**Background**

Air-defence crews need a cheap aircraft to track and shoot at in training. We want an electric flying-wing target drone that starts from the crews' elastic ramp, carries lamps for visible and infrared sights, and flies again if nobody hits it. The maker is a small model-aircraft workshop. It has no money for moulds or dies, and few hours for skilled handwork.

**Goals**

- 400 aircraft a year, at a works cost of 900 euros or less each.
- Cruise at 60 km/h for 20 minutes; standing thrust at least equal to weight.
- Turns and pull-ups to 5 g.
- Visible and infrared lamps and a small camera, all looking forward.
- It comes apart and goes together in the field with no more than one hand tool. Battery and electronics are easy to exchange.
- The battery can be isolated by hand from outside.

**Constraints**

- Span between 1.3 m, so that crews can see it, and 1.7 m, which the ramp site allows.
- Take-off mass 1.8 kg.
- Taken apart, nothing longer than 800 mm.
- Supply 14.8 V nominal, to suit the crews' chargers; 550 W at most.
- The ramp pulls forward at two points 250 mm apart, with elastic cord up to 10 mm thick and 100 N at each point. The cords run on ahead of the aircraft and must drop away by themselves. The aircraft leaves the ramp at 12 m/s.
- The ramp leaves 150 mm free below the aircraft's tail.
- It lands on grass without wheels. Allow 10 g lengthwise for launch and landing.
- Outdoor use in strong sun, dust and dew; no flying in rain.

# The design

**What the ramp and the gunners ask**

Two cords at 100 N give 200 N, about 10 g on an aircraft of 2 kg. At 12 m/s the wing must already carry it. With 0.43 m² of wing, elevons and body, 2.07 kg needs a lift coefficient of 20.3 N / (88 Pa × 0.43 m²) = 0.54, which a reflexed section can give. That settles a span of 1,500 mm, with chords of 360 mm at the root and 120 mm at the tip. The section is flat underneath, so a core lies flat while its top is cut.

Below, y runs aft from the wing's trailing edge and z up from the skids.

**Why the propeller pushes**

A tractor propeller would turn between the cords and blind the camera. A disc wide enough for the thrust has a radius of 178 mm, and the cords run only 125 mm from the middle. So the motor goes to the tail.

A disc that clears the ground is the next thought. With the shaft at z = 75 mm it could be only 150 mm across. Lifting the aircraft's 20 N of weight would take 440 W from an ideal disc, and some 740 W from a real one, against 550 W allowed. A 14 x 7 inch propeller, 356 mm across, should give about 24 N for 490 W on a full pack. It reaches 103 mm below the skids. The ramp leaves room for that, but the ground does not, so the blades are braked on the approach and released before touchdown. The propeller is a wearing part.

It needs an estimated 0.54 N m at 7,100 rpm. The 3120 outrunner holds 0.55 N m, so there is hardly any reserve. It drives directly through its own ball bearings. A turned 7075 adapter sets the hub 18 mm behind the tail, and its left-hand M6 thread lets the drive tighten the nut.

**Carrying a motor above a foam tail**

Thrust acts 46 mm above the pylon's foot: 24 N × 0.046 m = 1.1 N m. Foam alone would let the thrust line wander. A 4 mm plywood plate therefore reaches into both side plates and the rear bulkhead, and two upright 3 mm webs stand on it. At y = -120 the webs are 24 mm high and together some forty times as stiff as the plate, which has a window there. The rear wing joiner and the deck close this girder.

The pylon is printed in ASA, which stands sunlight, with 1.3 mm walls. Its hollow shape would otherwise need a mould. A 2 mm aluminium plate carries the motor on brass inserts. Air enters through eight slots and from the body, and leaves past the motor.

**Side plates that do four jobs**

Separate skids, launch hooks, wing mounts and body sides would mean more pieces and more gluing. One 9 mm plywood plate on each side does all four. It is routed from one face, so every mortise and pocket comes from one set-up. The cord pulls on a round lug whose neck is 15 mm across: 100 N × 9 mm / (9 × 15² / 6 mm³) = 2.7 MPa in bending. The notch's front face leans to draw the cord in, and its rear face slopes so that the slack cord falls out.

Between the plates lies a routed foam body with laser-cut plywood frames. Tenons locate the frames, which saves jigs and handwork.

**Wings that come off**

A one-piece wing breaks the 800 mm limit, so the wings slide onto two carbon tubes that stay glued in the body. The body is then 700 mm wide over its main tube, and each wing is 630 mm long.

At 5 g each wing lifts about 38 N, centred 265 mm out from the root: 10 N m. In the 12 x 10 mm tube that is 10,000 / 88 mm³ = 114 MPa, low for carbon. Where the tube ends, the outer wing's 3.9 N m passes to an 8 x 2 mm carbon strip set on edge: 3,900 / 21.3 mm³ = 183 MPa. A plywood rib ties strip and tube together there.

A built-up wing of ribs and sheet takes hours of skilled work, which 900 euros do not pay for. I take a solid foam core of 30 g/L, routed on both sides, with one sheet of polyester film ironed round it against twisting. Each core weighs 73 g. Denser foam adds mass behind the balance point, so the density is part of the design.

**Elevons and their servos**

Two elevons do both pitch and roll. Each is a painted spruce strip 471 mm long, hinged on polyester tape and driven near its middle. At 30 m/s the full dynamic pressure on one elevon is 7 N; even at its rear edge that is 0.2 N m. I allow 0.3.

The servo arm is 12 mm and the horn 18 mm, so the servo carries 0.3 × 12 / 18 = 0.20 N m at neutral and less at the ends. It can hold 0.25 N m, and stalls at 0.75. Its 40 degrees give 25 at the elevon. The pushrod is 2 mm spring-hard stainless wire.

**Battery forward, wires that let go**

A tailless aircraft has to balance well forward. The 650 g pack, 6 Ah, lies crosswise behind the nose and can move 6 mm for trim. The calculated balance point is y = -230, 15 mm ahead of the neutral point, or 5% of the mean chord. At launch the pack pulls aft with 64 N, which two strips of hook-and-loop tape must hold, with a strap over the top: 64 N / 2,150 mm² = 0.030 MPa in shear, to be proved by a pull. On landing it leans on a foam pad and the front bulkhead.

The supply runs through a 50 A fuse and an arming plug on the right wing root to a 60 A speed controller. Pulling the plug isolates the battery from outside. A plug that pulled aft would lead the hand toward blades 220 mm behind it. The socket therefore faces outboard, so that the hand moves along the wing, not toward them, both to arm and to isolate. Three phase leads pass through a window in the rear bulkhead and rise into the pylon. Each servo lead lies in waves in a straight channel in the core, so its plug can be joined while the wing still stands off.

**Order of assembly and service**

The battery tray and the frames go into the foam body, then side plates, joiners, rail and deck. The pylon, with its motor, is screwed on from below. The boards and radio units follow on one tray with four screws, and the speed controller is taped to the left side plate. Each wing goes onto its joiners, is plugged in, slides home and takes one thumb screw from inside the body. Battery, cover and propeller come last, and the arming plug after them.

The cover is 1 mm ASA sheet, cut flat and bent hot. It hooks under the nose, and a batten holds its middle down. With two screws out it slides 62 mm forward and lifts off.

**Check against the brief**

- Span: met, 1,520 mm over the fin knobs, between 1,300 and 1,700.
- Mass: missed. About 2.07 kg against 1.8; the battery alone is 0.65. The 0.27 kg must come off the pack, sized anew from the measured cruise power, and off pieces behind the balance point, which would otherwise move aft. This may cost reserve in flight time.
- Packed length: met, 700 mm of 800.
- Thrust: missed at 14.8 V, by estimate. A full pack gives 24 N against 20.3 N of weight, but 14.8 V only some 24 N × (14.8 / 16.8)² = 19 N. The mass must come down to 1.8 kg, or 17.7 N; then thrust is to be tested.
- Power: to be tested. About 490 W for the motor and under 40 W for the rest. A motor limit of 35 A alone would allow 588 W on a full pack, so the speed controller is set to 30 A: 30 A × 16.8 V + 40 W = 544 W. The limit's own error is to be measured, as 0.4 A more would pass 550 W.
- Cruise: to be tested. On a full pack the propeller's pitch speed is 0.178 × 7,800 / 60 = 23 m/s, or 83 km/h. Twenty minutes on 80% of 89 Wh allows 213 W on average. With half of the 0.27 kg off the 0.65 kg pack, some 70 Wh remain and allow only about 170 W.
- 5 g: to be tested. Tube and strip are well inside their strength; glue, foam and film are to be proof-loaded. At 60 km/h 5 g would take a lift coefficient of 1.4, too much for a reflexed section; at 23 m/s it takes 0.73. The lowest speed for 5 g must be worked out and flown.
- Ramp: the hooks take a 10 mm cord, 251 mm apart, at low stress. Cord release and flight at 12 m/s are to be tested.
- Room below the tail: met. The disc reaches 123 mm below the tail's lower edge, of 150 free.
- Landing on grass at 10 g: to be tested. The low blade and the front bulkhead, which stops the battery, are the weak spots; the bulkhead's bending under the pack's 64 N is to be worked out first.
- Lamps and camera: met for the camera, open for the lamps. Two lamp boards and a camera between them look forward through the nose. The boards' white and infrared diodes are not in the model yet; they must be chosen, and tried through the white windows with the crews' sights.
- Isolation: met, by the arming plug outside.
- Exchange in the field: missed for the propeller, otherwise met. The cover needs one hex key; once it is off, wings and battery need only hands, and the same key frees the electronics tray. The propeller can stay on for transport, but changing a broken one takes a spanner and a bar. A folding propeller must replace it, with blades held by screws for the same key; its thrust is to be tested, and so is the blades' clearance from the tail, 18 mm ahead, as they swing open.
- 14.8 V: met, by a pack of four cells.
- Sun, dust and dew: to be tested. Covers and film are the only seals, the vents are open, and motor heat in the ASA pylon needs measuring.
- 400 a year: to be tested. No piece made here needs a mould or die, but the hours of handwork are not yet measured.
- Cost: not costed. Routed foam, slotted plywood, printed housings and bought drives serve it, but parts and hours must be priced against the 900 euros before release.

**Too heavy, two tools for a propeller, and lamps without diodes**

The model that follows does not yet have the lighter pack and tail, the folding propeller or the lamps' diodes. All three hold up release.

design.py (build123d, millimetres) builds the pieces and their assembly, and ends with product, the parts list, where each made piece names the folder of its shop programs. Its other words: bodies: what moves as one, the first standing still; joins: how the copies of a body hold; joints: a tree, each at 0 in the pose drawn; loops: pins that close a linkage; cables: drawn only; order: each copy with the way it comes from, and how far; show: about six seconds of the product at work; yearly: how many are made in a year; spec: the ratings, loads, sizes and flows of such a product; drives: what moves each axis; balances: it walks, flies, swims or balances. Part 1 of 3:

FILE: design.py
"""Flying-wing target drone: two foam wings on a flat box body, two elevons and a pusher propeller.

x runs along the span (the left wing lies at +x), y aft with 0 at the wing's trailing edge, z up from the skids.
"""

from functools import cache
from math import atan2, cos, degrees, pi, radians, sin, tan

from build123d import *


# ---------------------------------------------------------------- main sizes and stock
SPAN = 1500
BODY_W = 260
TOP_Z = 63  # top of the cover
WING_Z = 27  # flat underside of the wings
BELLY_Z = 11
PLY, THICK_PLY = 3, 4  # frames and ribs; battery tray, pylon plate and spar ribs
SKIN = 1  # cover and deck
FILM, TAPE_T = 0.05, 0.1  # covering film, hinge tape
PLAY = 0.2  # round tenons, tubes and pieces that drop into a pocket
PRINT_PLAY = 0.5  # round what goes into a printed piece
M2_CLEAR, M3_CLEAR, M4_CLEAR = 2.4, 3.4, 4.5
TAPPING_PILOT = 1.9  # for 2.2 tapping screws in printed plastic

# ---------------------------------------------------------------- side plates, which are also skids and launch hooks
SIDE_T = 9
SIDE_POCKET, SIDE_MORTISE = 7, 6  # depths
HALF_IN = BODY_W / 2 - SIDE_T
RIM_Z = TOP_Z - SKIN
SEAM_Y = -163  # between cover and deck
TAIL_TOP_Z = 33
TAIL_LOW_Z = 20
LUG_Y, LUG_R = -431, 14
HOOK_W, HOOK_Z, HOOK_RAKE = 12, 18, 1.5  # notch for the ramp's elastic, up to 10 thick; its raked face draws the cord in
HOOK_RUN_OUT = 18  # the notch's rear face slopes gently, so that the overrun cord drops out
KEEL_Z = 9  # lower edge between lug and heel
HEEL_YS = (-185, -160, -130)
POCKET_R = 5
POCKET_RIM = 5
MAIN_POCKET = (-320, -254, 25, 49)  # from and to y and z; retainer and joiners bear on the full thickness
TAIL_POCKETS = ((-155, -110, 12), (-90, -42, 19))  # from and to y, lower edge
TENON_ZS, TENON_L = (26, 48), 5

# ---------------------------------------------------------------- nose, cover and deck
NOSE_Y, NOSE_Z, NOSE_R = -413, 30, 8  # centre and radius of the foam's round edge
NOSE_SLOPE = 45
CHIN_SLOPE = 25
CREASE_R, CHIN_R = 5, 30
COVER_HOOK = 6  # straight leg under the chin
COVER_RELIEF = 1.5
ARCH_D, ARCH_X = 19, 92
COVER_SCREW_X, COVER_SCREW_Y = 63, -172
POST_X, POST_Y = 117, -177
POST_D, POST_H, POST_NECK, POST_PIN, POST_BORE = 8, 8, 5.4, 4.8, 2
SLOT_W, SLOT_END_YS = 7, (-215, -224)  # left and right; the arming leads rise through the right slot
SLOT_MOUTH = (10, 5)  # wide, long: it leads post and leads in
BATTEN_Y, BATTEN_H, BATTEN_TONGUE = -262, 8, (3.5, 3.5)  # under the cover; its tongues, long and high, run in the side plates
COVER_TRAVEL = 62  # forward, until the leads are out of their slot and the batten lifts out
DECK_SLOPE = degrees(atan2(RIM_Z - TAIL_TOP_Z, -SEAM_Y))

# ---------------------------------------------------------------- foam body and its frames
FLOOR_Z = 16
FOAM_WALL = 6
FOAM_R = 6.5  # inside corners
TAIL_BELLY_Z = 22
STEP_Y = -106  # the floor steps up to the pylon plate
JOINER_GAP = 12
RECESS = 2  # for the strap and the blind nuts
FRONT_Y = -389  # front face of the front bulkhead
REAR_Y = SEAM_Y  # front face of the rear bulkhead
RAIL_W = 22
MOUNT_W, MOUNT_TOP_Z, MOUNT_WALL = 32, 46, 1.2  # camera mount and lamp windows
MOUNT_SCREW_X, MOUNT_BOSS, MOUNT_PILOT_L = 13, 5.5, 11
MOUNT_LENS_Y = NOSE_Y - 5  # flat inner face of a lamp window's nose
INLET_Y = -375  # the lamps' notches run on as air inlets
OPTIC_Z = 31
CAMERA_SCREW_Z = OPTIC_Z + 8
OPTIC_WINDOW = 20
ACCESS_D = 10
FRAME_RIM, WINDOW_R = 7, 5  # wood left round lightening windows, and their corners
REAR_WINDOW_XS = (44, 112)
LEAD_WINDOW = (54, 34)  # in the rear bulkhead, for phase leads and cooling air: wide, sill
CAMERA_WAY = (10, 10)  # notch for the camera's lead and plug: wide, deep
RAIL_RELIEF = 100

# ---------------------------------------------------------------- wing; its own x starts at the root of the core
FIN_T = 2
CORE_X = BODY_W / 2 + PLY
CORE_L = SPAN / 2 - FIN_T - PLY - CORE_X
ROOT = (360, 34, 9)  # chord, thickness, height of the leading edge
TIP = (120, 14, 5)
TIP_TRIM = 20  # the taper runs on beyond the tip, and is cut off square
EDGE_T = 5  # thickness of the trailing edge
LAND = 12  # level strip under the hinge tape
CREST_AT, FLAT_TO, SPAR_AT = 0.7, 0.88, 0.76  # shares of the chord, from the trailing edge
FRONT_SPAR = (2, 8, 634)  # carbon strip: wide, high, long
SPAR_IN_RIB = 2.6  # its root end stands in a notch of the root rib
SPAR_RIB = (208, -228, -178, 20)  # ties the main sleeve's end to the spar: x, from and to y, high
REAR_SPAR = (3, 1, 608)
REAR_SPAR_Y = -14
MAIN_JOINER = (-195, 9.5, 12, 700)  # y, height over the wing's underside, diameter, length
REAR_JOINER = (-100, 7.5, 8, 400)
JOINER_WALL, SLEEVE_WALL = 1, 0.4
JOINER_POINT, SLEEVE_MOUTH = (0.8, 2), 0.3  # lead-ins: off the joiner's radius and along it; in the sleeve's bore
RETAINER = (-240, 15)  # y, height
LEAD_HOLE = (-176, 5)  # y, height
LEAD_GROOVE_W, LEAD_GROOVE_H = 12, 7  # a straight channel from the root to the servo, through which the lead's plug slides
LEAD_WAVES = (13, 10, 5, 50)  # the lead's slack in that channel: count, pitch, swing to each side, distance from the root
ROOT_PLUG, ROOT_SOCKET = (8, 2.6, 14), (10.4, 4, 18)  # servo connector, 3 pins at 2.54: wide, thick, long
ROOT_PLUG_IN = 9
ROOT_WINDOWS = ((-313, 15, 54, 16), (-138, 10, 44, 9))  # y, height, length, width
FIN_CORNERS = ((14, -7, 10), (12, 25, 22), (-50, 37, 80), (-104, 25, 40), (-128, -10, 7), (-70, -10, 150))  # y, height, radius
FIN_KNOB = (-92, 6)  # y, height
FIN_SCREW = (-66, 6)
NUT_ROOM = (6, 5, 5)  # in the core, at the blind nuts: beside each nut, deep, over it

# ---------------------------------------------------------------- elevons and linkage
ELEVON_XS = (274, 745)
ELEVON_CHORD, ELEVON_EDGE = 28, 2
HINGE_GAP, ELEVON_BEVEL = 1.5, 2.5
TAPE_W = 36
HINGE_Z = EDGE_T + FILM  # top of the wing's film and of the elevon
ELEVON_FOOT_Y = HINGE_GAP + ELEVON_BEVEL
ELEVON_SLOPE = degrees(atan2(HINGE_Z - ELEVON_EDGE, ELEVON_CHORD - ELEVON_FOOT_Y))  # of its underside
HORN_Z = HINGE_Z + TAPE_T
HORN_X, HORN_T, HORN_H = 520, 2, 18  # middle of the blade; its hole over the hinge
HORN_BASE = (13, 16, 1.2)  # wide, long, thick; it reaches inboard
HORN_BASE_Y = 13
HORN_SCREW_X, HORN_SCREW_YS = -3.5, (8.5, 17.5)  # from the blade
HORN_PLATE_T = 2.5
CLAMP_D, CLAMP_L, CLAMP_PIN = 6, 8.5, 2.4
ROD_D, ROD_BEND, ROD_OFFSET, ROD_TAIL, ROD_SPARE = 2, 4, 5.2, 8, 8
ARM_X, ARM_T, ARM_R, ARM_REACH, ARM_PITCH = 520, 2, 12, 18.5, 4
SERVO_Y, SERVO_FLOOR = -69, 3
SERVO_L, SERVO_W, SERVO_UP, SERVO_DOWN, SERVO_COLLAR = 30, 12, 7, 20, 2  # mini servo, 30 x 12 x 30
SERVO_AXIS, SERVO_EARS, SERVO_EAR_T, SPLINE_D, SPLINE_H = 6.5, 40, 2, 5, 4
SERVO_THROW = 40
SERVO_COVER_XS, SERVO_COVER_L = (470, 513), 46
SERVO_SCREW_X, SERVO_SCREW_PITCH = 475, 24  # two screws at the cover's inboard edge
SERVO_FRAME_WALL, SERVO_PILOT_L, SERVO_WAY_W = 2.4, 8, 16
SERVO_POCKET_END_X, SERVO_POCKET_R, FILM_MARGIN = 529, 3.5, 0.5
SERVO_Z = SERVO_FLOOR + SERVO_W / 2
SERVO_MID_Y = SERVO_Y - SERVO_AXIS + SERVO_L / 2
ARM_TOP = SERVO_UP + SERVO_COLLAR + SPLINE_H + 1.5  # over the underside of the servo's ears
EARS_X = ARM_X + ARM_T / 2 - ARM_TOP
ROD_X = ARM_X + ROD_OFFSET
CLAMP_ROD_Z = ROD_X - HORN_X - HORN_T / 2 - 0.1  # the rod's hole, over the barrel's shoulder
CLAMP_PIN_L = HORN_T + 0.3
HINGE_Y = HINGE_GAP / 2
ROD_RUN, ROD_RISE = HINGE_Y - SERVO_Y, HORN_Z + HORN_H - SERVO_Z - ARM_R
ROD_SLOPE = degrees(atan2(ROD_RISE, ROD_RUN))
ROD_L = round(ROD_RUN) + ROD_SPARE
LEAD_GROOVE = ((SERVO_SCREW_X + 2 - CORE_X, SERVO_MID_Y), (0, LEAD_HOLE[0]))  # its ends, in the core

# ---------------------------------------------------------------- pylon, motor and propeller
SHAFT_Z = 75
PYLON_W, PYLON_WALL = 66, 1.3
PYLON_YS = (-77, -1)
PYLON_BASE_Z = 29
# The pylon plate and two upright webs form a girder, which rests on rear bulkhead, rear joiner and both side plates
PLATE_W, PLATE_TENON, PLATE_ARM_YS, PLATE_GUSSET = 82, 50, (-32, -8), 24
PLATE_WINDOWS = ((42, -74, -10), (50, -148, -88))  # wide, from and to y
WEB_X, WEB_END_Y = PYLON_W / 2 + PRINT_PLAY, PLATE_ARM_YS[1]  # inner face
WEB_TABS, WEB_TENON_ZS = ((-112, -88), (-52, -32)), (36, 52)
PYLON_SHOULDERS = ((-77, 76), (-45, 78), (-1, 70))  # y, z along the top of the pylon's foot
POD = (  # y, half width, and the heights of chine, ridge and keel
    (-1, 30, 77, 101, 48),
    (-28, 33.5, 80, 102, 48),
    (-55, 34.5, 83, 100, 53),
    (-77, 29.5, 81, 95, 60),
    (-95, 20, 77, 87, 65),
    (-108, 10.5, 73, 78, 67),
    (-115, 4, 71, 73.5, 68.5),
)
POD_FULL = (0.7, 0.5)  # the sections' arcs pass this share of the width at this share of the height
VENT_W, VENT_PITCH, VENT_COUNT, VENT_ROWS = 3, 6.4, 4, ((-72, -45), (-98, -81))
PYLON_SCREWS = [(x, y) for x in (-27.5, 27.5) for y in (-71, -9)]
PYLON_BOSS = 10
PYLON_PORT = (30, 15)  # for the phase leads and the air from the body
PYLON_DOOR = (53, 47, 70)  # wide, from and to z
FIREWALL_T, FIREWALL_WINDOW = 2, (30, 35, 94)  # its window: wide, from and to z
MOTOR_Y = -35  # mounting face
MOTOR_D, MOTOR_H, MOTOR_BASE, MOTOR_STATOR, MOTOR_STACK = 37.3, 35, 32.1, 31, 20  # outrunner 3120
MOTOR_SHAFT, MOTOR_STUB, MOTOR_CROSS, MOTOR_DEEP = 5, 6, 19, 4
BELL_HUB, BELL_HUB_T, BELL_CIRCLE = 24, 5, 18  # the bell's seat for a bolt-on adapter, with four M3 holes
MOTOR_PLATE_T, MOTOR_PLATE_EAR, MOTOR_CLEAR_D = 2, 4, 8
MOTOR_PLATE_X, MOTOR_PLATE_ZS = 20.5, (-14, 8)  # its screws, from the shaft
MOTOR_PLATE_SCREWS = [(side * MOTOR_PLATE_X, z) for side in (-1, 1) for z in MOTOR_PLATE_ZS]
MOTOR_NOTCH_W = 14  # for the leads
MOTOR_DROP = 7  # the motor goes in this much below its place
MOTOR_LEAD_Z, MOTOR_LEAD_PITCH = -14, 3.2
ADAPTER_L, ADAPTER_BOSS, ADAPTER_FLANGE, ADAPTER_EDGE = 18, 12, 3.5, 0.5
ADAPTER_STUD, ADAPTER_STUD_L, ADAPTER_SHANK, ADAPTER_RELIEF = 6, 19, 6, (4.6, 3)  # a plain shank centres the propeller
ADAPTER_PILOT_L, ADAPTER_DRILL, ADAPTER_DRILLED = 7, 4.8, 8  # reamed seat on the motor's shaft
TOMMY_D, TOMMY_Z = 3, 13  # a bar in this hole holds the rotor while the nut is turned
PROP_D, PROP_PITCH = 356, 178  # 14 x 7 inch
PROP_HUB_D, PROP_HUB_H = 18, 8
PROP_ANGLE = 24
BLADE = ((5, 8, 5), (22, 14, 4.5), (42, 22, 3.8), (68, 27, 3.2), (100, 25, 2.6), (135, 20, 2), (165, 13, 1.4), (PROP_D / 2, 5, 0.8))  # radius, chord, thickness

# ---------------------------------------------------------------- battery and electronics
# With the battery against its pad and cores of 30 g/L the aircraft balances at y = -230, 5% of the mean chord ahead of the neutral point
BATTERY = (160, 49, 36)
BATTERY_PAD, PAD_HOLE_D = (140, 30, 5), 6  # it keeps the pack behind the heads of the nose screws
BATTERY_Y, BATTERY_TRAVEL = FRONT_Y + PLY + BATTERY_PAD[2] + BATTERY[1] / 2, 6
GRIP_X, GRIP_W, GRIP_T = 45, 25, 2  # hook-and-loop tape under the battery, which holds it at the launch
BATTERY_Z = FLOOR_Z + THICK_PLY + GRIP_T
STRAP_W, STRAP_T, STRAP_SLOT = 20, 1, 3
BEARER_X, BEARER_W = 77, 14
FLOOR_TENON_YS = ((-366, -332), (-292, -269))  # of the battery tray, in the side plates
FLOOR_WINDOWS = ((90, 113, -345, -283), (-113, -90, -345, -283), (-30, 30, -374, -338))  # from and to x and y
FINGER_X, FINGER_W = 45, 24  # of the battery tray, in the front bulkhead
TRAY_Y, TRAY_L, TRAY_W = -294, 184, 58
TRAY_Z = FLOOR_Z + THICK_PLY
TRAY_SCREWS = [(x, TRAY_Y + y) for x in (-BEARER_X, BEARER_X) for y in (-23, 23)]
SPACER_H, BOARD_T = 5, 1.6
BOARD_Z = TRAY_Z + PLY + SPACER_H
AUTOPILOT_X, AUTOPILOT_W, AUTOPILOT_HOLES = -38, 36, 30.5  # flight controller, 30.5 mm pattern
AUTOPILOT_PORTS = {"radio": (7, 15.5), "esc": (-7, 15.5), "gnss": (7, -15.5), "camera": (-7, -15.5), "video": (-15.5, 0), "power": (15.5, 0)}
PORT_H = 4
POWER_X, POWER_Y, POWER_BOARD, POWER_CORNER, POWER_HOLES = 23, -284, (68, 70), 3, (60, 62)
# JST XH sockets on the power board: pins, x and y of the middle, turn
POWER_SOCKETS = {"supply": (2, -19, 30.5, 0), "right servo": (3, -6, 30.5, 0), "left servo": (3, 17, 30.5, 0),
                 "right lamp": (3, -6, -30.5, 0), "left lamp": (3, 17, -30.5, 0), "autopilot": (7, -29.5, -10, 90)}
XH_PITCH, XH_DEPTH, XH_H, XH_PLUG_H, XH_HOLE = 2.5, 5.75, 7, 9.5, 0.95
LAMP_BOARD, LAMP_CORNER, LAMP_SOCKET_Y = (34, 24), 2, -6.5
VIDEO, VIDEO_AT = (28, 28, 6), (-76, TRAY_Y)
GNSS, GNSS_AT = (22, 22, 7), (76, TRAY_Y - 7)
RADIO, RADIO_AT = (20, 11, 4), (76, TRAY_Y + 12)
ESC, ESC_Y, ESC_Z = (64, 28, 11), -336, 35  # on the left side plate, behind that lamp's air inlet
FUSE, FUSE_AT = (60, 12, 14), (-68, -182)
BRANCH_FUSE, BRANCH_FUSE_Y, BRANCH_FUSE_Z = (5, 14, 4), -359, 43  # on the speed controller, at its input
TRAY_WINDOWS = ((POWER_X, POWER_Y, 46, 62), (AUTOPILOT_X, TRAY_Y, 20, 44), (*VIDEO_AT, 16, 16))  # x, y, wide, long
CAMERA_W, CAMERA_L, LENS_D, LENS_L = 19, 12, 14, 12  # micro camera with M12 lens
CAMERA_Y = -403  # front of its body
CAMERA_PIVOT_Y = CAMERA_Y + 5
CAMERA_SEAT_X = CAMERA_W / 2 + 3  # under the heads of its side screws
XT60, XT90 = (15.6, 8.2, 7.2, 3.5, 8), (21, 10, 11, 4.5, 11)  # wide, thick, pin pitch, pin, length of a half
WIRE_D = 1.3  # servo and signal wire; the thickness of a flat lead
PLUG_TIGHT = 0.04  # the contacts' grip
BATTERY_PLUG_X, BATTERY_PLUG_Y = -68, -233  # in the open bay, with a finger's room all round
LINK_X, LINK_Y, LINK_Z = -165.5, -216, 66.5  # arming link on the right wing root; it faces outboard, so that no hand moves toward the propeller
SHEATH_L = 17
BULLET_D, BULLET_L, BULLET_X, BULLET_YS = 5.4, 16, 55, (-218, -225, -232)
BLIND_NUT_D, BLIND_NUT_FLANGE, BLIND_NUT_T = 4.2, 9, 0.8  # M3, for 3 mm plywood
KNOB_D, KNOB_H, FIN_KNOB_L, RETAINER_L = 14, 10, 8, 16
INSERT_M3, INSERT_M4 = (4, 5), (5, 6)  # outside, length
WASHER_M3, WASHER_M4 = (7, 3.2, 0.5), (9, 4.3, 0.8)  # outside, bore, thick

UP = (Align.CENTER, Align.CENTER, Align.MIN)
DOWN = (Align.CENTER, Align.CENTER, Align.MAX)


# ================================================================ shared outlines
def rounded(*corners):
    """A polygon; a corner given as (x, y, r) is rounded."""
    with BuildSketch() as outline:
        Polygon(*[corner[:2] for corner in corners], align=None)
        for corner in corners:
            if len(corner) == 3:
                fillet(outline.vertices().sort_by_distance((*corner[:2], 0))[0], corner[2])
    return outline.sketch


def window(x0, x1, y0, y1, r):
    """A rectangle between two x and two y, with round corners."""
    with BuildSketch() as outline:
        with Locations(((x0 + x1) / 2, (y0 + y1) / 2)):
            RectangleRounded(abs(x1 - x0), abs(y1 - y0), r)
    return outline.sketch


def grid(a, b, x=0, y=0):
    """The four corners of a hole pattern a by b."""
    return [(x + i * a / 2, y + j * b / 2) for i in (-1, 1) for j in (-1, 1)]


def apex(r):
    """Where slope and chin would meet (y, z), for a nose radius r."""
    reach = r / sin(radians(NOSE_SLOPE + CHIN_SLOPE) / 2)
    lean = radians(NOSE_SLOPE - CHIN_SLOPE) / 2
    return NOSE_Y - reach * cos(lean), NOSE_Z - reach * sin(lean)


def on_slope(z, r=NOSE_R):
    """The point of the nose's slope at height z."""
    return apex(r)[0] + (z - apex(r)[1]) / tan(radians(NOSE_SLOPE)), z


def on_chin(z, r=NOSE_R):
    """The point of the chin at height z."""
    return apex(r)[0] + (apex(r)[1] - z) / tan(radians(CHIN_SLOPE)), z


def deck_z(y, below=0):
    """Height of the deck's top at y, or of a face that lies parallel below it."""
    return TAIL_TOP_Z - y * tan(radians(DECK_SLOPE)) - below / cos(radians(DECK_SLOPE))


def tapered(x):
    """Chord, thickness and leading-edge height of the wing at x."""
    return [root + (tip - root) * x / CORE_L for root, tip in zip(ROOT, TIP)]


def section_curves(x):
    """Bezier points (y, z) of the reflexed section at x: back, brow and chin, from the trailing edge round to the flat underside."""
    chord, thick, nose = tapered(x)
    crest, lead = (-CREST_AT * chord, thick), (-chord, nose)
    return (((-LAND, EDGE_T), (-LAND - 0.1 * chord, EDGE_T), (-0.45 * chord, thick), crest),
            (crest, (-0.88 * chord, thick), (-chord, nose + 0.45 * (thick - nose)), lead),
            (lead, (-chord, 0.35 * nose), (-0.96 * chord, 0), (-FLAT_TO * chord, 0)))


def wing_section(x):
    """The curves stay separate edges, so that straight lines join like points of root and tip."""
    curves = section_curves(x)
    corners = (curves[-1][-1], (0, 0), (0, EDGE_T), curves[0][0])
    return Face(Wire([*[Edge.make_line(a, b) for a, b in zip(corners, corners[1:])], *[Edge.make_bezier(*points) for points in curves]]))


def film_section(x):
    """The covering film at x: the wing's outline and the same one film further out, from the trailing edge round the nose and back."""
    up, fore, down = Vector(0, FILM), Vector(-FILM, 0), Vector(0, -FILM)
    inner = [[Vector(point) for point in curve] for curve in section_curves(x)]
    moves = ((up, up, up, up), (up, up, fore + up / 2, fore), (fore, fore + down / 2, down, down))
    outer = [[point + move for point, move in zip(*pair)] for pair in zip(inner, moves)]
    top, low = Vector(0, EDGE_T), Vector(0, 0)
    lines = ((top, inner[0][0]), (inner[2][3], low), (low, low + down), (low + down, outer[2][3]), (outer[0][0], top + up), (top + up, top))
    return Face(Wire([*[Edge.make_line(*line) for line in lines], *[Edge.make_bezier(*curve) for curve in inner + outer]]))


SPAR_SWEEP = degrees(atan2(SPAR_AT * (ROOT[0] - TIP[0]), CORE_L))


def spar_y(x):
    return -SPAR_AT * tapered(x)[0]


def spar_place():
    """Middle and sweep of the front spar."""
    x = FRONT_SPAR[2] / 2 * cos(radians(SPAR_SWEEP)) - SPAR_IN_RIB
    return Location((x, spar_y(x), 0), (0, 0, SPAR_SWEEP))


def spar_notch(x, thick):
    """The notch for the spar in a rib whose middle lies at x: (y, z)."""
    wide = (FRONT_SPAR[0] + PLAY / 4) / cos(radians(SPAR_SWEEP)) + thick * tan(radians(SPAR_SWEEP))
    with BuildSketch() as notch:
        with Locations((spar_y(x), 0)):
            Rectangle(wide, 2 * FRONT_SPAR[1])
    return notch.sketch


def sleeve_size(joiner):
    """Outside diameter and length of a joiner's sleeve."""
    return joiner[2] + PLAY + 2 * SLEEVE_WALL, joiner[3] / 2 - BODY_W / 2 + 1


# ================================================================ wings
def wing_grooves():
    """Outline and depth of each groove in the core's underside."""
    beside, deep, over = NUT_ROOM
    rib_x, rib_front, rib_back, rib_h = SPAR_RIB
    grooves = {"fin nuts": (window(CORE_L - deep, CORE_L + 10, FIN_KNOB[0] - beside, FIN_SCREW[0] + beside, 3.5), FIN_KNOB[1] + over),
               "root nut": (window(-10, deep, RETAINER[0] - beside, RETAINER[0] + beside, 3.5), RETAINER[1] + over)}
    with BuildSketch() as groove:
        with Locations(spar_place()):
            Rectangle(FRONT_SPAR[2] + 20, FRONT_SPAR[0] + PLAY)
    grooves["front spar"] = groove.sketch, FRONT_SPAR[1]
    with BuildSketch() as groove:
        with Locations((CORE_L / 2, REAR_SPAR_Y)):
            Rectangle(CORE_L + 16, REAR_SPAR[0] + PLAY)
    grooves["rear spar"] = groove.sketch, REAR_SPAR[1]
    for name, joiner in (("main sleeve", MAIN_JOINER), ("rear sleeve", REAR_JOINER)):
        d, length = sleeve_size(joiner)
        grooves[name] = window(-10, length - PLY + 3.5, joiner[0] - d / 2 - 0.05, joiner[0] + d / 2 + 0.05, 3.5), joiner[1] + d / 2
    with BuildSketch() as groove:
        with Locations((rib_x, (rib_front + rib_back) / 2)):
            SlotCenterToCenter(rib_back - rib_front, THICK_PLY + PLAY, rotation=90)
    grooves["rib"] = groove.sketch, rib_h
    servo, root = (Vector(end) for end in LEAD_GROOVE)
    with BuildSketch() as groove:
        SlotArc(Edge.make_line(servo, root + (root - servo).normalized() * LEAD_GROOVE_W / 2), LEAD_GROOVE_W)
    grooves["servo lead"] = groove.sketch, LEAD_GROOVE_H
    return grooves


def servo_pocket(more=0):
    half = (SERVO_COVER_L + PLAY) / 2 + more
    return window(SERVO_COVER_XS[0] - PLAY / 2 - more - CORE_X, SERVO_POCKET_END_X + more - CORE_X, SERVO_MID_Y - half, SERVO_MID_Y + half, SERVO_POCKET_R + more)


@cache
def make_left_wing_core():
    """Solid foam, with grooves from below and the servo's pocket from above."""
    with BuildPart() as core:
        blank = loft([Plane.YZ.offset(x) * wing_section(x) for x in (0, CORE_L + TIP_TRIM)], ruled=True, mode=Mode.PRIVATE)
        underside, *others = blank.faces().sort_by(Axis.Z)
        add(Solid(Shell([Face(underside.outer_wire()), *others])))  # the underside is a true plane
        for outline, depth in wing_grooves().values():
            extrude(Pos(0, 0, depth) * outline, amount=depth + 1, dir=(0, 0, -1), mode=Mode.SUBTRACT)
        extrude(Pos(0, 0, SERVO_FLOOR) * servo_pocket(), amount=ROOT[1], dir=(0, 0, 1), mode=Mode.SUBTRACT)
        split(bisect_by=Plane.YZ.offset(CORE_L), keep=Keep.BOTTOM)
    return core.part


def mirrored(piece):
    with BuildPart() as other:
        mirror(piece, about=Plane.YZ)
    return other.part


def make_right_wing_core():
    return mirrored(make_left_wing_core())


@cache
def make_left_wing_film():
    """One sheet, ironed on from the trailing edge round the nose and back: the wing's stressed skin."""
    with BuildPart() as film:
        loft([Plane.YZ.offset(x) * film_section(x) for x in (0, CORE_L)], ruled=True)
        extrude(Pos(0, 0, SERVO_FLOOR) * servo_pocket(FILM_MARGIN), amount=ROOT[1], dir=(0, 0, 1), mode=Mode.SUBTRACT)
    return film.part


def make_right_wing_film():
    return mirrored(make_left_wing_film())


def sleeve_hole(joiner):
    """(y, z, diameter) of the hole that carries a sleeve in a rib."""
    return *joiner[:2], sleeve_size(joiner)[0] + PLAY / 2


def make_root_rib():
    """It carries both sleeves and the spar's end."""
    with BuildPart() as rib:
        with BuildSketch():
            add(wing_section(0))
            add(spar_notch(-PLY / 2, PLY), mode=Mode.SUBTRACT)
            for y, z, d in (sleeve_hole(MAIN_JOINER), sleeve_hole(REAR_JOINER), (*RETAINER, BLIND_NUT_D)):
                with Locations((y, z)):
                    Circle(d / 2, mode=Mode.SUBTRACT)
            with Locations(LEAD_HOLE):
                SlotCenterToCenter(ROOT_SOCKET[0], ROOT_SOCKET[1] + 4 * PLAY, mode=Mode.SUBTRACT)
            for y, z, length, width in ROOT_WINDOWS:
                with Locations((y, z)):
                    SlotOverall(length, width, mode=Mode.SUBTRACT)
        extrude(amount=PLY)
    return rib.part


def make_spar_rib():
    """Lift presses the spar into its notch, and it hands the load to the main sleeve."""
    x, front, back, high = SPAR_RIB
    y, z, d = sleeve_hole(MAIN_JOINER)
    with BuildPart() as rib:
        with BuildSketch():
            add(window(front, back, 0, high, 1))
            add(spar_notch(x, THICK_PLY), mode=Mode.SUBTRACT)
            with Locations((y, z)):
                Circle(d / 2, mode=Mode.SUBTRACT)
        extrude(amount=THICK_PLY)
    return rib.part


def make_tip_rib():
    with BuildPart() as rib:
        with BuildSketch():
            add(wing_section(CORE_L))
            with Locations(FIN_KNOB, FIN_SCREW):
                Circle(BLIND_NUT_D / 2, mode=Mode.SUBTRACT)
        extrude(amount=PLY)
    return rib.part


def make_fin():
    with BuildPart() as fin:
        with BuildSketch():
            add(rounded(*FIN_CORNERS))
            with Locations(FIN_KNOB, FIN_SCREW):
                Circle(M3_CLEAR / 2, mode=Mode.SUBTRACT)
        extrude(amount=FIN_T)
    return fin.part


def make_spar(wide, high, long):
    with BuildPart() as spar:
        Box(long, wide, high, align=UP)
    return spar.part


def make_tube(d, wall, length):
    with BuildPart() as tube:
        with BuildSketch():
            Circle(d / 2)
            Circle(d / 2 - wall, mode=Mode.SUBTRACT)
        extrude(amount=length)
    return tube.part


def make_joiner(joiner):
    """Both ends are sanded to a cone, so that they find the sleeves."""
    r, length = joiner[2] / 2, joiner[3]
    off, along = JOINER_POINT
    with BuildPart() as tube:
        with BuildSketch(Plane.XZ):
            Polygon((r - JOINER_WALL, 0), (r - off, 0), (r, along), (r, length - along), (r - off, length), (r - JOINER_WALL, length), align=None)
        revolve(axis=Axis.Z)
    return tube.part


def make_sleeve(joiner):
    """Its mouth lies on z = 0."""
    d, length = sleeve_size(joiner)
    with BuildPart() as sleeve:
        add(make_tube(d, SLEEVE_WALL, length))
        chamfer(sleeve.edges().group_by(Axis.Z)[0].sort_by(SortBy.RADIUS)[0], SLEEVE_MOUTH)
    return sleeve.part


# ================================================================ elevons and linkage
def elevon_section():
    """A wooden strip, stiff against twisting. It is level on top, so that the rear edge stands 3 above the wing's underside at neutral."""
    return [(HINGE_GAP, HINGE_Z), (HINGE_GAP, HINGE_Z - 1), (ELEVON_FOOT_Y, 0), (ELEVON_CHORD, HINGE_Z - ELEVON_EDGE), (ELEVON_CHORD, HINGE_Z)]


@cache
def make_left_elevon():
    with BuildPart() as elevon:
        with BuildSketch(Plane.YZ.offset(ELEVON_XS[0])):
            Polygon(*elevon_section(), align=None)
        extrude(amount=ELEVON_XS[1] - ELEVON_XS[0], dir=(1, 0, 0))
        with Locations(*[(HORN_X + HORN_SCREW_X, y, HINGE_Z) for y in HORN_SCREW_YS]):
            Hole(M2_CLEAR / 2)
    return elevon.part


def make_right_elevon():
    return mirrored(make_left_elevon())


def make_hinge_tape():
    """It runs on under the horn, which clamps it to the elevon."""
    with BuildPart() as tape:
        with BuildSketch():
            with Locations((sum(ELEVON_XS) / 2, TAPE_W / 2 - LAND)):
                Rectangle(ELEVON_XS[1] - ELEVON_XS[0], TAPE_W)
            with Locations(*[(HORN_X + HORN_SCREW_X, y) for y in HORN_SCREW_YS]):
                Circle(M3_CLEAR / 2, mode=Mode.SUBTRACT)
        extrude(amount=TAPE_T)
    return tape.part


@cache
def make_left_horn():
    """Its origin lies on the hinge tape, under the blade and over the wing's trailing edge."""
    wide, long, thick = HORN_BASE
    with BuildPart() as horn:
        with BuildSketch():
            with Locations((HORN_SCREW_X, HORN_BASE_Y)):
                RectangleRounded(wide, long, 2)
        extrude(amount=thick)
        with BuildSketch(Plane.YZ):
            Polygon((HORN_BASE_Y - long / 2, thick), (HORN_BASE_Y + long / 2 - 1, thick), (HINGE_Y + 2.6, HORN_H + 1.5), (HINGE_Y - 2.9, HORN_H - 0.7), align=None)
            with Locations((HINGE_Y, HORN_H)):
                Circle(3.2)
                Circle(CLAMP_PIN / 2 + 0.05, mode=Mode.SUBTRACT)
        extrude(amount=HORN_T / 2, both=True)
        with Locations(*[(HORN_SCREW_X, y, thick) for y in HORN_SCREW_YS]):
            Hole(M2_CLEAR / 2, thick)
    return horn.part


def make_right_horn():
    return mirrored(make_left_horn())


def under_elevon(y):
    """Height of the elevon's underside at y."""
    return (y - ELEVON_FOOT_Y) * tan(radians(ELEVON_SLOPE))


def make_horn_plate():
    """The horn's two screws draw it up against the elevon. x = 0 lies on the screws, z = 0 at the wing's underside."""
    with BuildPart() as plate:
        with BuildSketch(Plane(Pos(0, HORN_BASE_Y, under_elevon(HORN_BASE_Y)) * Rot(ELEVON_SLOPE, 0, 0))):
            RectangleRounded(*HORN_BASE[:2], 2)
        extrude(amount=-HORN_PLATE_T)
        with Locations(*[(0, y, EDGE_T) for y in HORN_SCREW_YS]):
            Hole(1, 2 * EDGE_T)
    return plate.part


def make_pushrod():
    """Spring-hard wire. The Z-bend's cross piece lies along x, through the origin."""
    with BuildPart() as rod:
        with BuildLine() as path:
            FilletPolyline((-ROD_OFFSET, -ROD_TAIL), (-ROD_OFFSET, 0), (ROD_OFFSET, 0), (ROD_OFFSET, ROD_L), radius=ROD_BEND)
        with BuildSketch(Plane((-ROD_OFFSET, -ROD_TAIL, 0), z_dir=(0, 1, 0))):
            Circle(ROD_D / 2)
        sweep(path=path.line)
    return rod.part


def make_rod_clamp():
    with BuildPart() as clamp:
        Cylinder(CLAMP_D / 2, CLAMP_L, align=UP)
        chamfer(clamp.edges().group_by(Axis.Z)[-1], 0.4)
        Cylinder(CLAMP_PIN / 2, CLAMP_PIN_L, align=DOWN)
        Cylinder(1, CLAMP_PIN_L + 2.5, align=DOWN)
        with Locations((0, 0, CLAMP_ROD_Z)):
            Cylinder(ROD_D / 2 + 0.03, CLAMP_D, rotation=(90, 0, 0), mode=Mode.SUBTRACT)
            Cylinder(1.5, CLAMP_L, align=UP, mode=Mode.SUBTRACT)
    return clamp.part


def make_servo_case():
    """The underside of the ears lies on z = 0, the output on the z axis, the case's longer end at +y."""
    mid = SERVO_L / 2 - SERVO_AXIS
    with BuildPart() as case:
        with BuildSketch(Plane.XY.offset(-SERVO_DOWN)):
            with Locations((0, mid)):
                RectangleRounded(SERVO_W, SERVO_L, 0.8)
        extrude(amount=SERVO_DOWN + SERVO_UP)
        with BuildSketch():
            with Locations((0, mid)):
                RectangleRounded(SERVO_W, SERVO_EARS, 1)
                with GridLocations(SERVO_W / 2, (SERVO_EARS + SERVO_L) / 2, 2, 2):
                    Circle(1, mode=Mode.SUBTRACT)
        extrude(amount=SERVO_EAR_T)
        with Locations((0, 0, SERVO_UP)):
            Cylinder(SERVO_W / 2 - 0.5, SERVO_COLLAR, align=UP)
            with Locations((0, SERVO_W / 2)):
                Cylinder(3, SERVO_COLLAR, align=UP)  # cover of the last pinion
            Cylinder(SPLINE_D / 2 + 0.05, SERVO_COLLAR, align=UP, mode=Mode.SUBTRACT)
    return case.part


def make_servo_output():
    with BuildPart() as output:
        with Locations((0, 0, SERVO_UP)):
            Cylinder(SPLINE_D / 2, SERVO_COLLAR + SPLINE_H, align=UP)
        with Locations((0, 0, SERVO_UP + SERVO_COLLAR + SPLINE_H)):
            with PolarLocations(SPLINE_D / 2, 25):
                Box(0.5, 0.26, SPLINE_H - 0.5, align=DOWN, mode=Mode.SUBTRACT)  # 25-tooth spline
            Hole(1, SPLINE_H + 1)
    return output.part


def make_servo_arm():
    """It points to +x."""
    low, spline_top = SERVO_UP + SERVO_COLLAR + 0.5, SERVO_UP + SERVO_COLLAR + SPLINE_H
    with BuildPart() as arm:
        with BuildSketch(Plane.XY.offset(ARM_TOP - ARM_T)):
            Polygon((0, -3.5), (ARM_REACH - 2.4, -2.4), (ARM_REACH - 2.4, 2.4), (0, 3.5), align=None)
            with Locations((ARM_REACH - 2.4, 0)):
                Circle(2.4)
            with Locations((ARM_R, 0)), GridLocations(ARM_PITCH, 0, 3, 1):
                Circle(ROD_D / 2 + 0.05, mode=Mode.SUBTRACT)
        extrude(amount=ARM_T)
        with Locations((0, 0, low)):
            Cylinder(SPLINE_D / 2 + 1.3, ARM_TOP - low, align=UP)
            Cylinder(SPLINE_D / 2, spline_top - low, align=UP, mode=Mode.SUBTRACT)
            Cylinder(1.1, ARM_TOP - low, align=UP, mode=Mode.SUBTRACT)
    return arm.part


def servo_screws():
    """(x, y) of the cover's screws, from the middle of its outboard edge."""
    return [(SERVO_SCREW_X - SERVO_COVER_XS[1], way * SERVO_SCREW_PITCH / 2) for way in (-1, 1)]


def servo_outline():
    wide, half, r = SERVO_COVER_XS[1] - SERVO_COVER_XS[0], SERVO_COVER_L / 2, SERVO_POCKET_R
    return rounded((0, -half), (0, half), (-wide, half, r), (-wide, -half, r))


def make_servo_frame():
    """Glued into the wing; it takes the servo's ears in two slots. Its open end, at x = 0, looks outboard, and a bar at the other takes the cover's screws."""
    wide, wall = SERVO_COVER_XS[1] - SERVO_COVER_XS[0], SERVO_FRAME_WALL
    half, ears, bar = SERVO_COVER_L / 2, EARS_X - SERVO_COVER_XS[1], SERVO_SCREW_X + MOUNT_BOSS / 2 - SERVO_COVER_XS[1]
    with BuildPart() as frame:
        extrude(servo_outline(), amount=SERVO_W, dir=(0, 0, 1))
        with BuildSketch():
            add(window(bar, ears - wall - PRINT_PLAY / 2, wall - half, half - wall, SERVO_POCKET_R))
            add(window(bar, wall, -(SERVO_L + PRINT_PLAY) / 2, (SERVO_L + PRINT_PLAY) / 2, 1))
            with Locations((ears + SERVO_EAR_T / 2, 0)):
                Rectangle(SERVO_EAR_T + PRINT_PLAY, SERVO_EARS + PRINT_PLAY)
        extrude(amount=SERVO_W, mode=Mode.SUBTRACT)
        with Locations(*[(x, y, SERVO_W) for x, y in servo_screws()]):
            Hole(TAPPING_PILOT / 2, SERVO_PILOT_L)
        with Locations((-wide, 0)):
            Box(wide / 2, SERVO_WAY_W, SERVO_W / 2, align=UP, mode=Mode.SUBTRACT)  # way for the lead and its plug
    return frame.part


def make_servo_cover():
    with BuildPart() as cover:
        with BuildSketch():
            add(servo_outline())
            with Locations(*servo_screws()):
                Circle(M2_CLEAR / 2, mode=Mode.SUBTRACT)
        extrude(amount=SKIN)
    return cover.part


# ================================================================ body
def side_outline():
    """Seen along x: (y, z)."""
    back = LUG_Y + LUG_R
    with BuildSketch() as outline:
        add(rounded((0, TAIL_LOW_Z, 3), (0, TAIL_TOP_Z, 2), (SEAM_Y, RIM_Z), (*on_slope(RIM_Z), CREASE_R), on_slope(1.5 * LUG_R), (LUG_Y, 0),
                    (back + HOOK_RAKE, 0, 6), (back, HOOK_Z, 3.5), (back + HOOK_W, HOOK_Z, 3.5), (back + HOOK_W + HOOK_RUN_OUT, KEEL_Z, 6),
                    (HEEL_YS[0], KEEL_Z, 40), (HEEL_YS[1], 0, 40), (HEEL_YS[2], 0, 80)))
        with Locations((LUG_Y, LUG_R)):
            Circle(LUG_R)
        fillet(outline.vertices().sort_by_distance((*on_slope(2 * LUG_R), 0))[0], 4)
    return outline.sketch


def mortise(y0, y1, z0, z1):
    """A round-ended slot for a tenon of these sizes."""
    long, wide = sorted((y1 - y0, z1 - z0), reverse=True)
    with BuildSketch() as slot:
        with Locations(((y0 + y1) / 2, (z0 + z1) / 2)):
            SlotCenterToCenter(long, wide + PLAY, rotation=90 * (y1 - y0 == wide))
    return slot.sketch


def side_pockets():
    """Outline and depth of each pocket, mortise and slot in the inner face."""
    pockets = {"main pocket": (window(*MAIN_POCKET, POCKET_R), SIDE_POCKET)}
    for k, (front, back, low) in enumerate(TAIL_POCKETS, 1):
        corners = ((front, low), (back, low), (back, deck_z(back, POCKET_RIM)), (front, deck_z(front, POCKET_RIM)))
        pockets[f"tail pocket {k}"] = rounded(*[(*corner, POCKET_R) for corner in corners]), SIDE_POCKET
    for name, y in (("front mortise", FRONT_Y), ("rear mortise", REAR_Y)):
        pockets[name] = mortise(y, y + PLY, *TENON_ZS), SIDE_MORTISE
    for k, ys in enumerate(FLOOR_TENON_YS, 1):
        pockets[f"battery tray mortise {k}"] = mortise(*ys, FLOOR_Z, TRAY_Z), SIDE_MORTISE
    pockets["pylon plate mortise"] = mortise(*PLATE_ARM_YS, PYLON_BASE_Z - THICK_PLY, PYLON_BASE_Z), SIDE_MORTISE
    pockets["rail rebate"] = window(SEAM_Y - RAIL_W - 1.6, SEAM_Y + 1.6, RIM_Z - PLY, RIM_Z + 2 * PLY, 1.6), SIDE_MORTISE
    (long, high), low, entry = BATTEN_TONGUE, RIM_Z - BATTEN_H - 2 * PLAY, BATTEN_Y - COVER_TRAVEL
    pockets["batten slot"] = window(entry - PLY, BATTEN_Y + PLY + 1, low, RIM_Z - BATTEN_H + high + PLAY, 1.6), long + 1
    pockets["batten entry"] = window(entry - PLY, entry + PLY, low, RIM_Z + PLY, 1.6), long + 1
    y, z = LEAD_HOLE[0], WING_Z + LEAD_HOLE[1]
    pockets["servo socket slot"] = mortise(y - ROOT_SOCKET[0] / 2, y + ROOT_SOCKET[0] / 2, z - ROOT_SOCKET[1] / 2, z + ROOT_SOCKET[1] / 2), SIDE_T
    return pockets


def side_holes():
    """(y, z, diameter) of the holes for joiners and wing retainer."""
    holes = [(*joiner[:2], joiner[2] + PLAY / 2) for joiner in (MAIN_JOINER, REAR_JOINER)] + [(*RETAINER, M3_CLEAR)]
    return [(y, WING_Z + z, d) for y, z, d in holes]


@cache
def make_left_side_plate():
    """Its inner face lies on x = 0."""
    with BuildPart() as plate:
        with BuildSketch(Plane.YZ):
            add(side_outline())
            for y, z, d in side_holes():
                with Locations((y, z)):
                    Circle(d / 2, mode=Mode.SUBTRACT)
        extrude(amount=SIDE_T, dir=(1, 0, 0))
        for outline, depth in side_pockets().values():
            extrude(Plane.YZ * outline, amount=depth, dir=(1, 0, 0), mode=Mode.SUBTRACT)
    return plate.part


def make_right_side_plate():
    return mirrored(make_left_side_plate())


def body_profile():
    """The foam body seen along x: (y, z)."""
    back = REAR_Y + PLY
    return rounded((0, TAIL_BELLY_Z), (0, deck_z(0, SKIN)), (back, deck_z(back, SKIN)), (back, FLOOR_Z), (FRONT_Y, FLOOR_Z), (FRONT_Y, RIM_Z),
                   (*on_slope(RIM_Z), CREASE_R), (*apex(NOSE_R), NOSE_R), (*on_chin(BELLY_Z), CHIN_R), (STEP_Y, BELLY_Z, 150))


def body_pockets():
    """Outline and floor height of each pocket in the foam body."""
    inner, seat_z, r = HALF_IN - FOAM_WALL, PYLON_BASE_Z - THICK_PLY, FOAM_R
    half, seat, strap = (MOUNT_W + PLAY) / 2, (PYLON_W + PLAY) / 2, BATTERY[0] / 2 + STRAP_SLOT + 2
    pockets = {
        "rear bay": (window(-inner, inner, REAR_Y - 2 * r, STEP_Y, r), FLOOR_Z),
        "joiner gap": (window(-HALF_IN - 2 * r, HALF_IN + 2 * r, STEP_Y, STEP_Y + JOINER_GAP + 2, r), seat_z),
        "tail bay": (window(-inner, inner, STEP_Y - 3 * r, -FOAM_WALL, r), seat_z),
        "arm gap": (window(-HALF_IN - 2 * r, HALF_IN + 2 * r, PLATE_ARM_YS[0] - 1, -FOAM_WALL, r), seat_z),
        "pylon seat": (window(-seat, seat, PLATE_ARM_YS[0], 2 * r, r), seat_z),
        "strap recess": (window(-strap, strap, BATTERY_Y - STRAP_W / 2 - 2, BATTERY_Y + STRAP_W / 2 + BATTERY_TRAVEL + 2, r), FLOOR_Z - RECESS),
        "camera notch": (window(-half, half, NOSE_Y - 4 * r, FRONT_Y + r, r), BELLY_Z),
    }
    for name, side in (("left", 1), ("right", -1)):
        pockets[f"{name} lamp notch"] = window(side * ARCH_X - half, side * ARCH_X + half, NOSE_Y - 4 * r, INLET_Y, r), BELLY_Z
    for k, (x, y) in enumerate(TRAY_SCREWS, 1):
        pockets[f"nut recess {k}"] = window(x - 7, x + 7, y - 8, y + 8, r), FLOOR_Z - RECESS
    return pockets


def make_foam_body():
    with BuildPart() as body:
        with BuildSketch(Plane.YZ):
            add(body_profile())
        extrude(amount=HALF_IN, both=True)
        for outline, floor in body_pockets().values():
            extrude(Pos(0, 0, floor) * outline, amount=TOP_Z, dir=(0, 0, 1), mode=Mode.SUBTRACT)
        with Locations(*[(x, y, PYLON_BASE_Z) for x, y in PYLON_SCREWS]):
            Hole(ACCESS_D / 2)
    return body.part


def bulkhead_outline(top):
    """Seen along y: (x, z), with a tenon at each end."""
    with BuildSketch() as outline:
        with Locations((0, (FLOOR_Z + top) / 2)):
            Rectangle(2 * HALF_IN, top - FLOOR_Z)
        with Locations((0, sum(TENON_ZS) / 2)):
            Rectangle(2 * (HALF_IN + TENON_L), TENON_ZS[1] - TENON_ZS[0])
    return outline.sketch


def mount_screws():
    """(x, z) of the screws of camera mount and lamp windows."""
    return [(x + side * MOUNT_SCREW_X, z) for x, z in ((0, CAMERA_SCREW_Z), (ARCH_X, OPTIC_Z), (-ARCH_X, OPTIC_Z)) for side in (-1, 1)]


def make_front_bulkhead():
    with BuildPart() as bulkhead:
        with BuildSketch():
            add(bulkhead_outline(RIM_Z))
            with Locations((-ARCH_X, OPTIC_Z), (ARCH_X, OPTIC_Z)):
                RectangleRounded(OPTIC_WINDOW, OPTIC_WINDOW, 1, mode=Mode.SUBTRACT)
            with Locations(*mount_screws()):
                Circle(M2_CLEAR / 2, mode=Mode.SUBTRACT)
            with Locations((0, RIM_Z)):
                RectangleRounded(CAMERA_WAY[0], 2 * CAMERA_WAY[1], 3, mode=Mode.SUBTRACT)
            with Locations((-FINGER_X, FLOOR_Z), (FINGER_X, FLOOR_Z)):
                Rectangle(FINGER_W + PLAY, 2 * THICK_PLY, mode=Mode.SUBTRACT)
        extrude(amount=PLY)
    return bulkhead.part


def make_rear_bulkhead():
    top = deck_z(REAR_Y + PLY, SKIN)
    with BuildPart() as bulkhead:
        with BuildSketch():
            add(bulkhead_outline(top))
            with Locations((0, PYLON_BASE_Z - THICK_PLY / 2)):
                Rectangle(PLATE_TENON + PLAY, THICK_PLY + PLAY / 2, mode=Mode.SUBTRACT)
            add(window(-LEAD_WINDOW[0] / 2, LEAD_WINDOW[0] / 2, LEAD_WINDOW[1], top - FRAME_RIM, WINDOW_R), mode=Mode.SUBTRACT)
            for side in (-1, 1):
                with Locations((side * (WEB_X + PLY / 2), sum(WEB_TENON_ZS) / 2)):
                    Rectangle(PLY + PLAY, WEB_TENON_ZS[1] - WEB_TENON_ZS[0] + PLAY / 2, mode=Mode.SUBTRACT)
                add(window(*[side * x for x in REAR_WINDOW_XS], FLOOR_Z + FRAME_RIM, top - FRAME_RIM, WINDOW_R), mode=Mode.SUBTRACT)
        extrude(amount=PLY)
    return bulkhead.part


def make_cover_rail():
    with BuildPart() as rail:
        with BuildSketch():
            with Locations((0, SEAM_Y - RAIL_W / 2)):
                Rectangle(2 * (HALF_IN + TENON_L), RAIL_W)
            for side in (-1, 1):
                with Locations((side * COVER_SCREW_X, COVER_SCREW_Y)):
                    Circle(BLIND_NUT_D / 2, mode=Mode.SUBTRACT)
                with Locations((side * POST_X, POST_Y)):
                    Circle((POST_PIN + PLAY) / 2, mode=Mode.SUBTRACT)
            with Locations((0, SEAM_Y - RAIL_W)):
                RectangleRounded(RAIL_RELIEF, RAIL_W, 8, mode=Mode.SUBTRACT)
        extrude(amount=PLY)
    return rail.part


def make_pylon_plate():
    """Two arms reach into the side plates, and a tenon into the rear bulkhead."""
    half, reach, back = PLATE_W / 2, HALF_IN + TENON_L, REAR_Y + PLY
    arm_front, arm_back = PLATE_ARM_YS
    side = [(PYLON_W / 2, 0), (PYLON_W / 2, arm_back), (reach, arm_back), (reach, arm_front), (half + PLATE_GUSSET, arm_front, 10), (half, arm_front - PLATE_GUSSET, 10),
            (half, back), (PLATE_TENON / 2, back), (PLATE_TENON / 2, REAR_Y)]
    with BuildPart() as plate:
        with BuildSketch():
            add(rounded(*side, *[(-x, *rest) for x, *rest in reversed(side)]))
            with Locations(*PYLON_SCREWS):
                Circle(M4_CLEAR / 2, mode=Mode.SUBTRACT)
            for wide, *ys in PLATE_WINDOWS:
                add(window(-wide / 2, wide / 2, *ys, WINDOW_R), mode=Mode.SUBTRACT)
            for front, rear in WEB_TABS:
                with Locations((0, (front + rear) / 2)), GridLocations(2 * WEB_X + PLY, 0, 2, 1):
                    Rectangle(PLY + PLAY, rear - front + PLAY, mode=Mode.SUBTRACT)
        extrude(amount=THICK_PLY)
    return plate.part

def make_pylon_web():
    """Seen along x: (y, z). It stands on the pylon plate, carries the deck and hangs on the rear joiner."""
    back = REAR_Y + PLY
    with BuildPart() as web:
        with BuildSketch():
            Polygon((back, PYLON_BASE_Z), (WEB_END_Y, PYLON_BASE_Z), (WEB_END_Y, deck_z(WEB_END_Y, SKIN)), (back, deck_z(back, SKIN)), align=None)
            for front, rear in WEB_TABS:
                with Locations((front, PYLON_BASE_Z - THICK_PLY)):
                    Rectangle(rear - front, THICK_PLY, align=Align.MIN)
            with Locations((REAR_Y, WEB_TENON_ZS[0])):
                Rectangle(PLY, WEB_TENON_ZS[1] - WEB_TENON_ZS[0], align=Align.MIN)
            with Locations((REAR_JOINER[0], WING_Z + REAR_JOINER[1])):
                Circle((REAR_JOINER[2] + PLAY) / 2, mode=Mode.SUBTRACT)
        extrude(amount=PLY)
    return web.part


def make_cover_batten():
    """Seen along y: (x, z). It stiffens the cover, and its tongues hold both edges down."""
    half, low = HALF_IN - PRINT_PLAY, RIM_Z - BATTEN_H
    long, high = BATTEN_TONGUE
    with BuildPart() as batten:
        with BuildSketch():
            with Locations((0, low)):
                Rectangle(2 * half, BATTEN_H, align=(Align.CENTER, Align.MIN))
                RectangleRounded(2 * (HALF_IN + long), high, 0.5, align=(Align.CENTER, Align.MIN))
        extrude(amount=PLY)
    return batten.part


def make_battery_tray():
    """A floor from side plate to side plate, tenoned into both and into the front bulkhead; two wings reach aft under the electronics tray."""
    inner, reach, inlet = BEARER_X - BEARER_W / 2, HALF_IN + TENON_L, LAMP_BOARD[0] / 2 + 1
    front, back, end = FRONT_Y + PLY, TRAY_Y - TRAY_W / 2 - 2, TRAY_Y + TRAY_W / 2
    side = [(HALF_IN, front), (HALF_IN, end), (inner, end, 3), (inner, back, 5)]
    with BuildPart() as tray:
        with BuildSketch():
            add(rounded(*side, *[(-x, *rest) for x, *rest in reversed(side)]))
            for way in (-1, 1):
                with Locations((way * FINGER_X, front)):
                    Rectangle(FINGER_W, 2 * PLY)
                for y0, y1 in FLOOR_TENON_YS:
                    with Locations((way * HALF_IN, (y0 + y1) / 2)):
                        Rectangle(2 * (reach - HALF_IN), y1 - y0)
                add(window(way * ARCH_X - inlet, way * ARCH_X + inlet, FRONT_Y - 10, INLET_Y + 1, 2), mode=Mode.SUBTRACT)
                with Locations((way * (BATTERY[0] + STRAP_SLOT) / 2, BATTERY_Y + BATTERY_TRAVEL / 2)):
                    RectangleRounded(STRAP_SLOT, STRAP_W + BATTERY_TRAVEL + 2, 0.8, mode=Mode.SUBTRACT)
            for sizes in FLOOR_WINDOWS:
                add(window(*sizes, WINDOW_R), mode=Mode.SUBTRACT)
            with Locations(*TRAY_SCREWS):
                Circle(BLIND_NUT_D / 2, mode=Mode.SUBTRACT)
        extrude(amount=THICK_PLY)
    return tray.part


def board_screws():
    """(x, y) of the screws of flight controller and power board."""
    return grid(AUTOPILOT_HOLES, AUTOPILOT_HOLES, AUTOPILOT_X, TRAY_Y) + grid(*POWER_HOLES, POWER_X, POWER_Y)


def make_electronics_tray():
    with BuildPart() as tray:
        with BuildSketch():
            with Locations((0, TRAY_Y)):
                RectangleRounded(TRAY_L, TRAY_W, 6)
            with Locations((POWER_X, POWER_Y)):
                RectangleRounded(POWER_BOARD[0] + 8, POWER_BOARD[1] + 8, 6)
            with Locations(*TRAY_SCREWS, *board_screws()):
                Circle(M3_CLEAR / 2, mode=Mode.SUBTRACT)
            for x, y, wide, long in TRAY_WINDOWS:
                with Locations((x, y)):
                    RectangleRounded(wide, long, WINDOW_R, mode=Mode.SUBTRACT)
        extrude(amount=PLY)
    return tray.part


def flange_plane():
    """On the cover's sloping front, where the nose's round begins; its y runs up the slope."""
    normal = Vector(0, -sin(radians(NOSE_SLOPE)), cos(radians(NOSE_SLOPE)))
    return Plane(Vector(0, NOSE_Y, NOSE_Z) + normal * NOSE_R, x_dir=(1, 0, 0), z_dir=normal)


def flange_notches():
    """The three arches and the two corners that clear the lugs, in the flange's plane."""
    with BuildSketch() as notches:
        with Locations((0, -ARCH_D)), GridLocations(ARCH_X, 0, 3, 1):
            SlotCenterToCenter(2 * ARCH_D, ARCH_D, rotation=90)
        for side in (-1, 1):
            add(window(side * (HALF_IN - 0.5), side * BODY_W, COVER_RELIEF, -3 * ARCH_D, 1))
    return notches.sketch


def cover_openings():
    """Screw holes, and the slots for aerial posts and arming leads, seen from above."""
    wide, long = SLOT_MOUTH
    with BuildSketch() as openings:
        with Locations((0, COVER_SCREW_Y)), GridLocations(2 * COVER_SCREW_X, 0, 2, 1):
            Circle(M3_CLEAR / 2)
        for side, end in zip((1, -1), SLOT_END_YS):
            with Locations((side * POST_X, SEAM_Y)):
                SlotOverall(2 * (SEAM_Y - end), SLOT_W, rotation=90)
                Polygon((-SLOT_W / 2, -long), (SLOT_W / 2, -long), (wide / 2, 0), (-wide / 2, 0), align=None)
    return openings.sketch


def make_cover():
    """It slides on from the front, hooks under the chin and is held by its batten, the posts' heads and two screws."""
    outer, chin = NOSE_R + SKIN, radians(CHIN_SLOPE)
    hook = [(NOSE_Y - r * sin(chin) + COVER_HOOK * cos(chin), NOSE_Z - r * cos(chin) - COVER_HOOK * sin(chin)) for r in (outer, NOSE_R)]
    with BuildPart() as cover:
        with BuildSketch(Plane.YZ):
            add(rounded((SEAM_Y, TOP_Z), (*on_slope(TOP_Z, outer), CREASE_R + SKIN), (*apex(outer), outer), *hook,
                        (*apex(NOSE_R), NOSE_R), (*on_slope(RIM_Z), CREASE_R), (SEAM_Y, RIM_Z)))
        extrude(amount=BODY_W / 2, both=True)
        extrude(flange_plane() * flange_notches(), amount=3 * NOSE_R, both=True, mode=Mode.SUBTRACT)
        extrude(Pos(0, 0, RIM_Z) * cover_openings(), amount=SKIN, dir=(0, 0, 1), mode=Mode.SUBTRACT)
    return cover.part


def make_deck():
    """Flat; y = 0 is its rear edge."""
    along = 1 / cos(radians(DECK_SLOPE))
    with BuildPart() as deck:
        with BuildSketch():
            Rectangle(2 * HALF_IN - PLAY, -SEAM_Y * along - 0.3, align=(Align.CENTER, Align.MAX))
            RectangleRounded(PYLON_W + 2 * PRINT_PLAY, 2 * (0.5 - PYLON_YS[0] * along), 1, mode=Mode.SUBTRACT)
        extrude(amount=SKIN)
    return deck.part


def make_aerial_post():
    """Its shoulder lies on z = 0; the head stands just clear of the cover."""
    neck = SKIN + PRINT_PLAY
    with BuildPart() as post:
        with Locations((0, 0, neck)):
            Cylinder(POST_D / 2, POST_H, align=UP)
        chamfer(post.edges().group_by(Axis.Z)[-1], 0.5)
        Cylinder(POST_NECK / 2, neck, align=UP)
        Cylinder(POST_PIN / 2, PLY + 1, align=DOWN)
        Hole(POST_BORE / 2)
    return post.part


def mount_profile(wall=0):
    """A slice of the nose ahead of the front bulkhead, or the room inside a wall of it: (y, z)."""
    r, top, low = NOSE_R - wall, MOUNT_TOP_Z - wall, BELLY_Z + wall
    return rounded((FRONT_Y, top), on_slope(top, r), (*apex(r), r), on_chin(low, r), (FRONT_Y, low))


def make_lamp_window():
    """A translucent hood that fills a notch of the nose behind a pale arch."""
    back = Plane((0, FRONT_Y, OPTIC_Z), z_dir=(0, -1, 0), x_dir=(1, 0, 0))
    with BuildPart() as hood:
        extrude(Plane.YZ * mount_profile(), amount=MOUNT_W / 2, both=True)
        with BuildSketch(Plane.YZ):
            add(mount_profile(MOUNT_WALL))
            split(bisect_by=Plane.YZ.offset(MOUNT_LENS_Y))
        extrude(amount=MOUNT_W / 2 - MOUNT_WALL, both=True, mode=Mode.SUBTRACT)
        with BuildSketch(back):
            with GridLocations(MOUNT_W - MOUNT_BOSS - 0.5, 0, 2, 1):
                Rectangle(MOUNT_BOSS + 0.5, MOUNT_BOSS)
        extrude(amount=MOUNT_PILOT_L + 2)
        with BuildSketch(back):
            with GridLocations(2 * MOUNT_SCREW_X, 0, 2, 1):
                Circle(TAPPING_PILOT / 2)
        extrude(amount=MOUNT_PILOT_L, mode=Mode.SUBTRACT)
    return hood.part
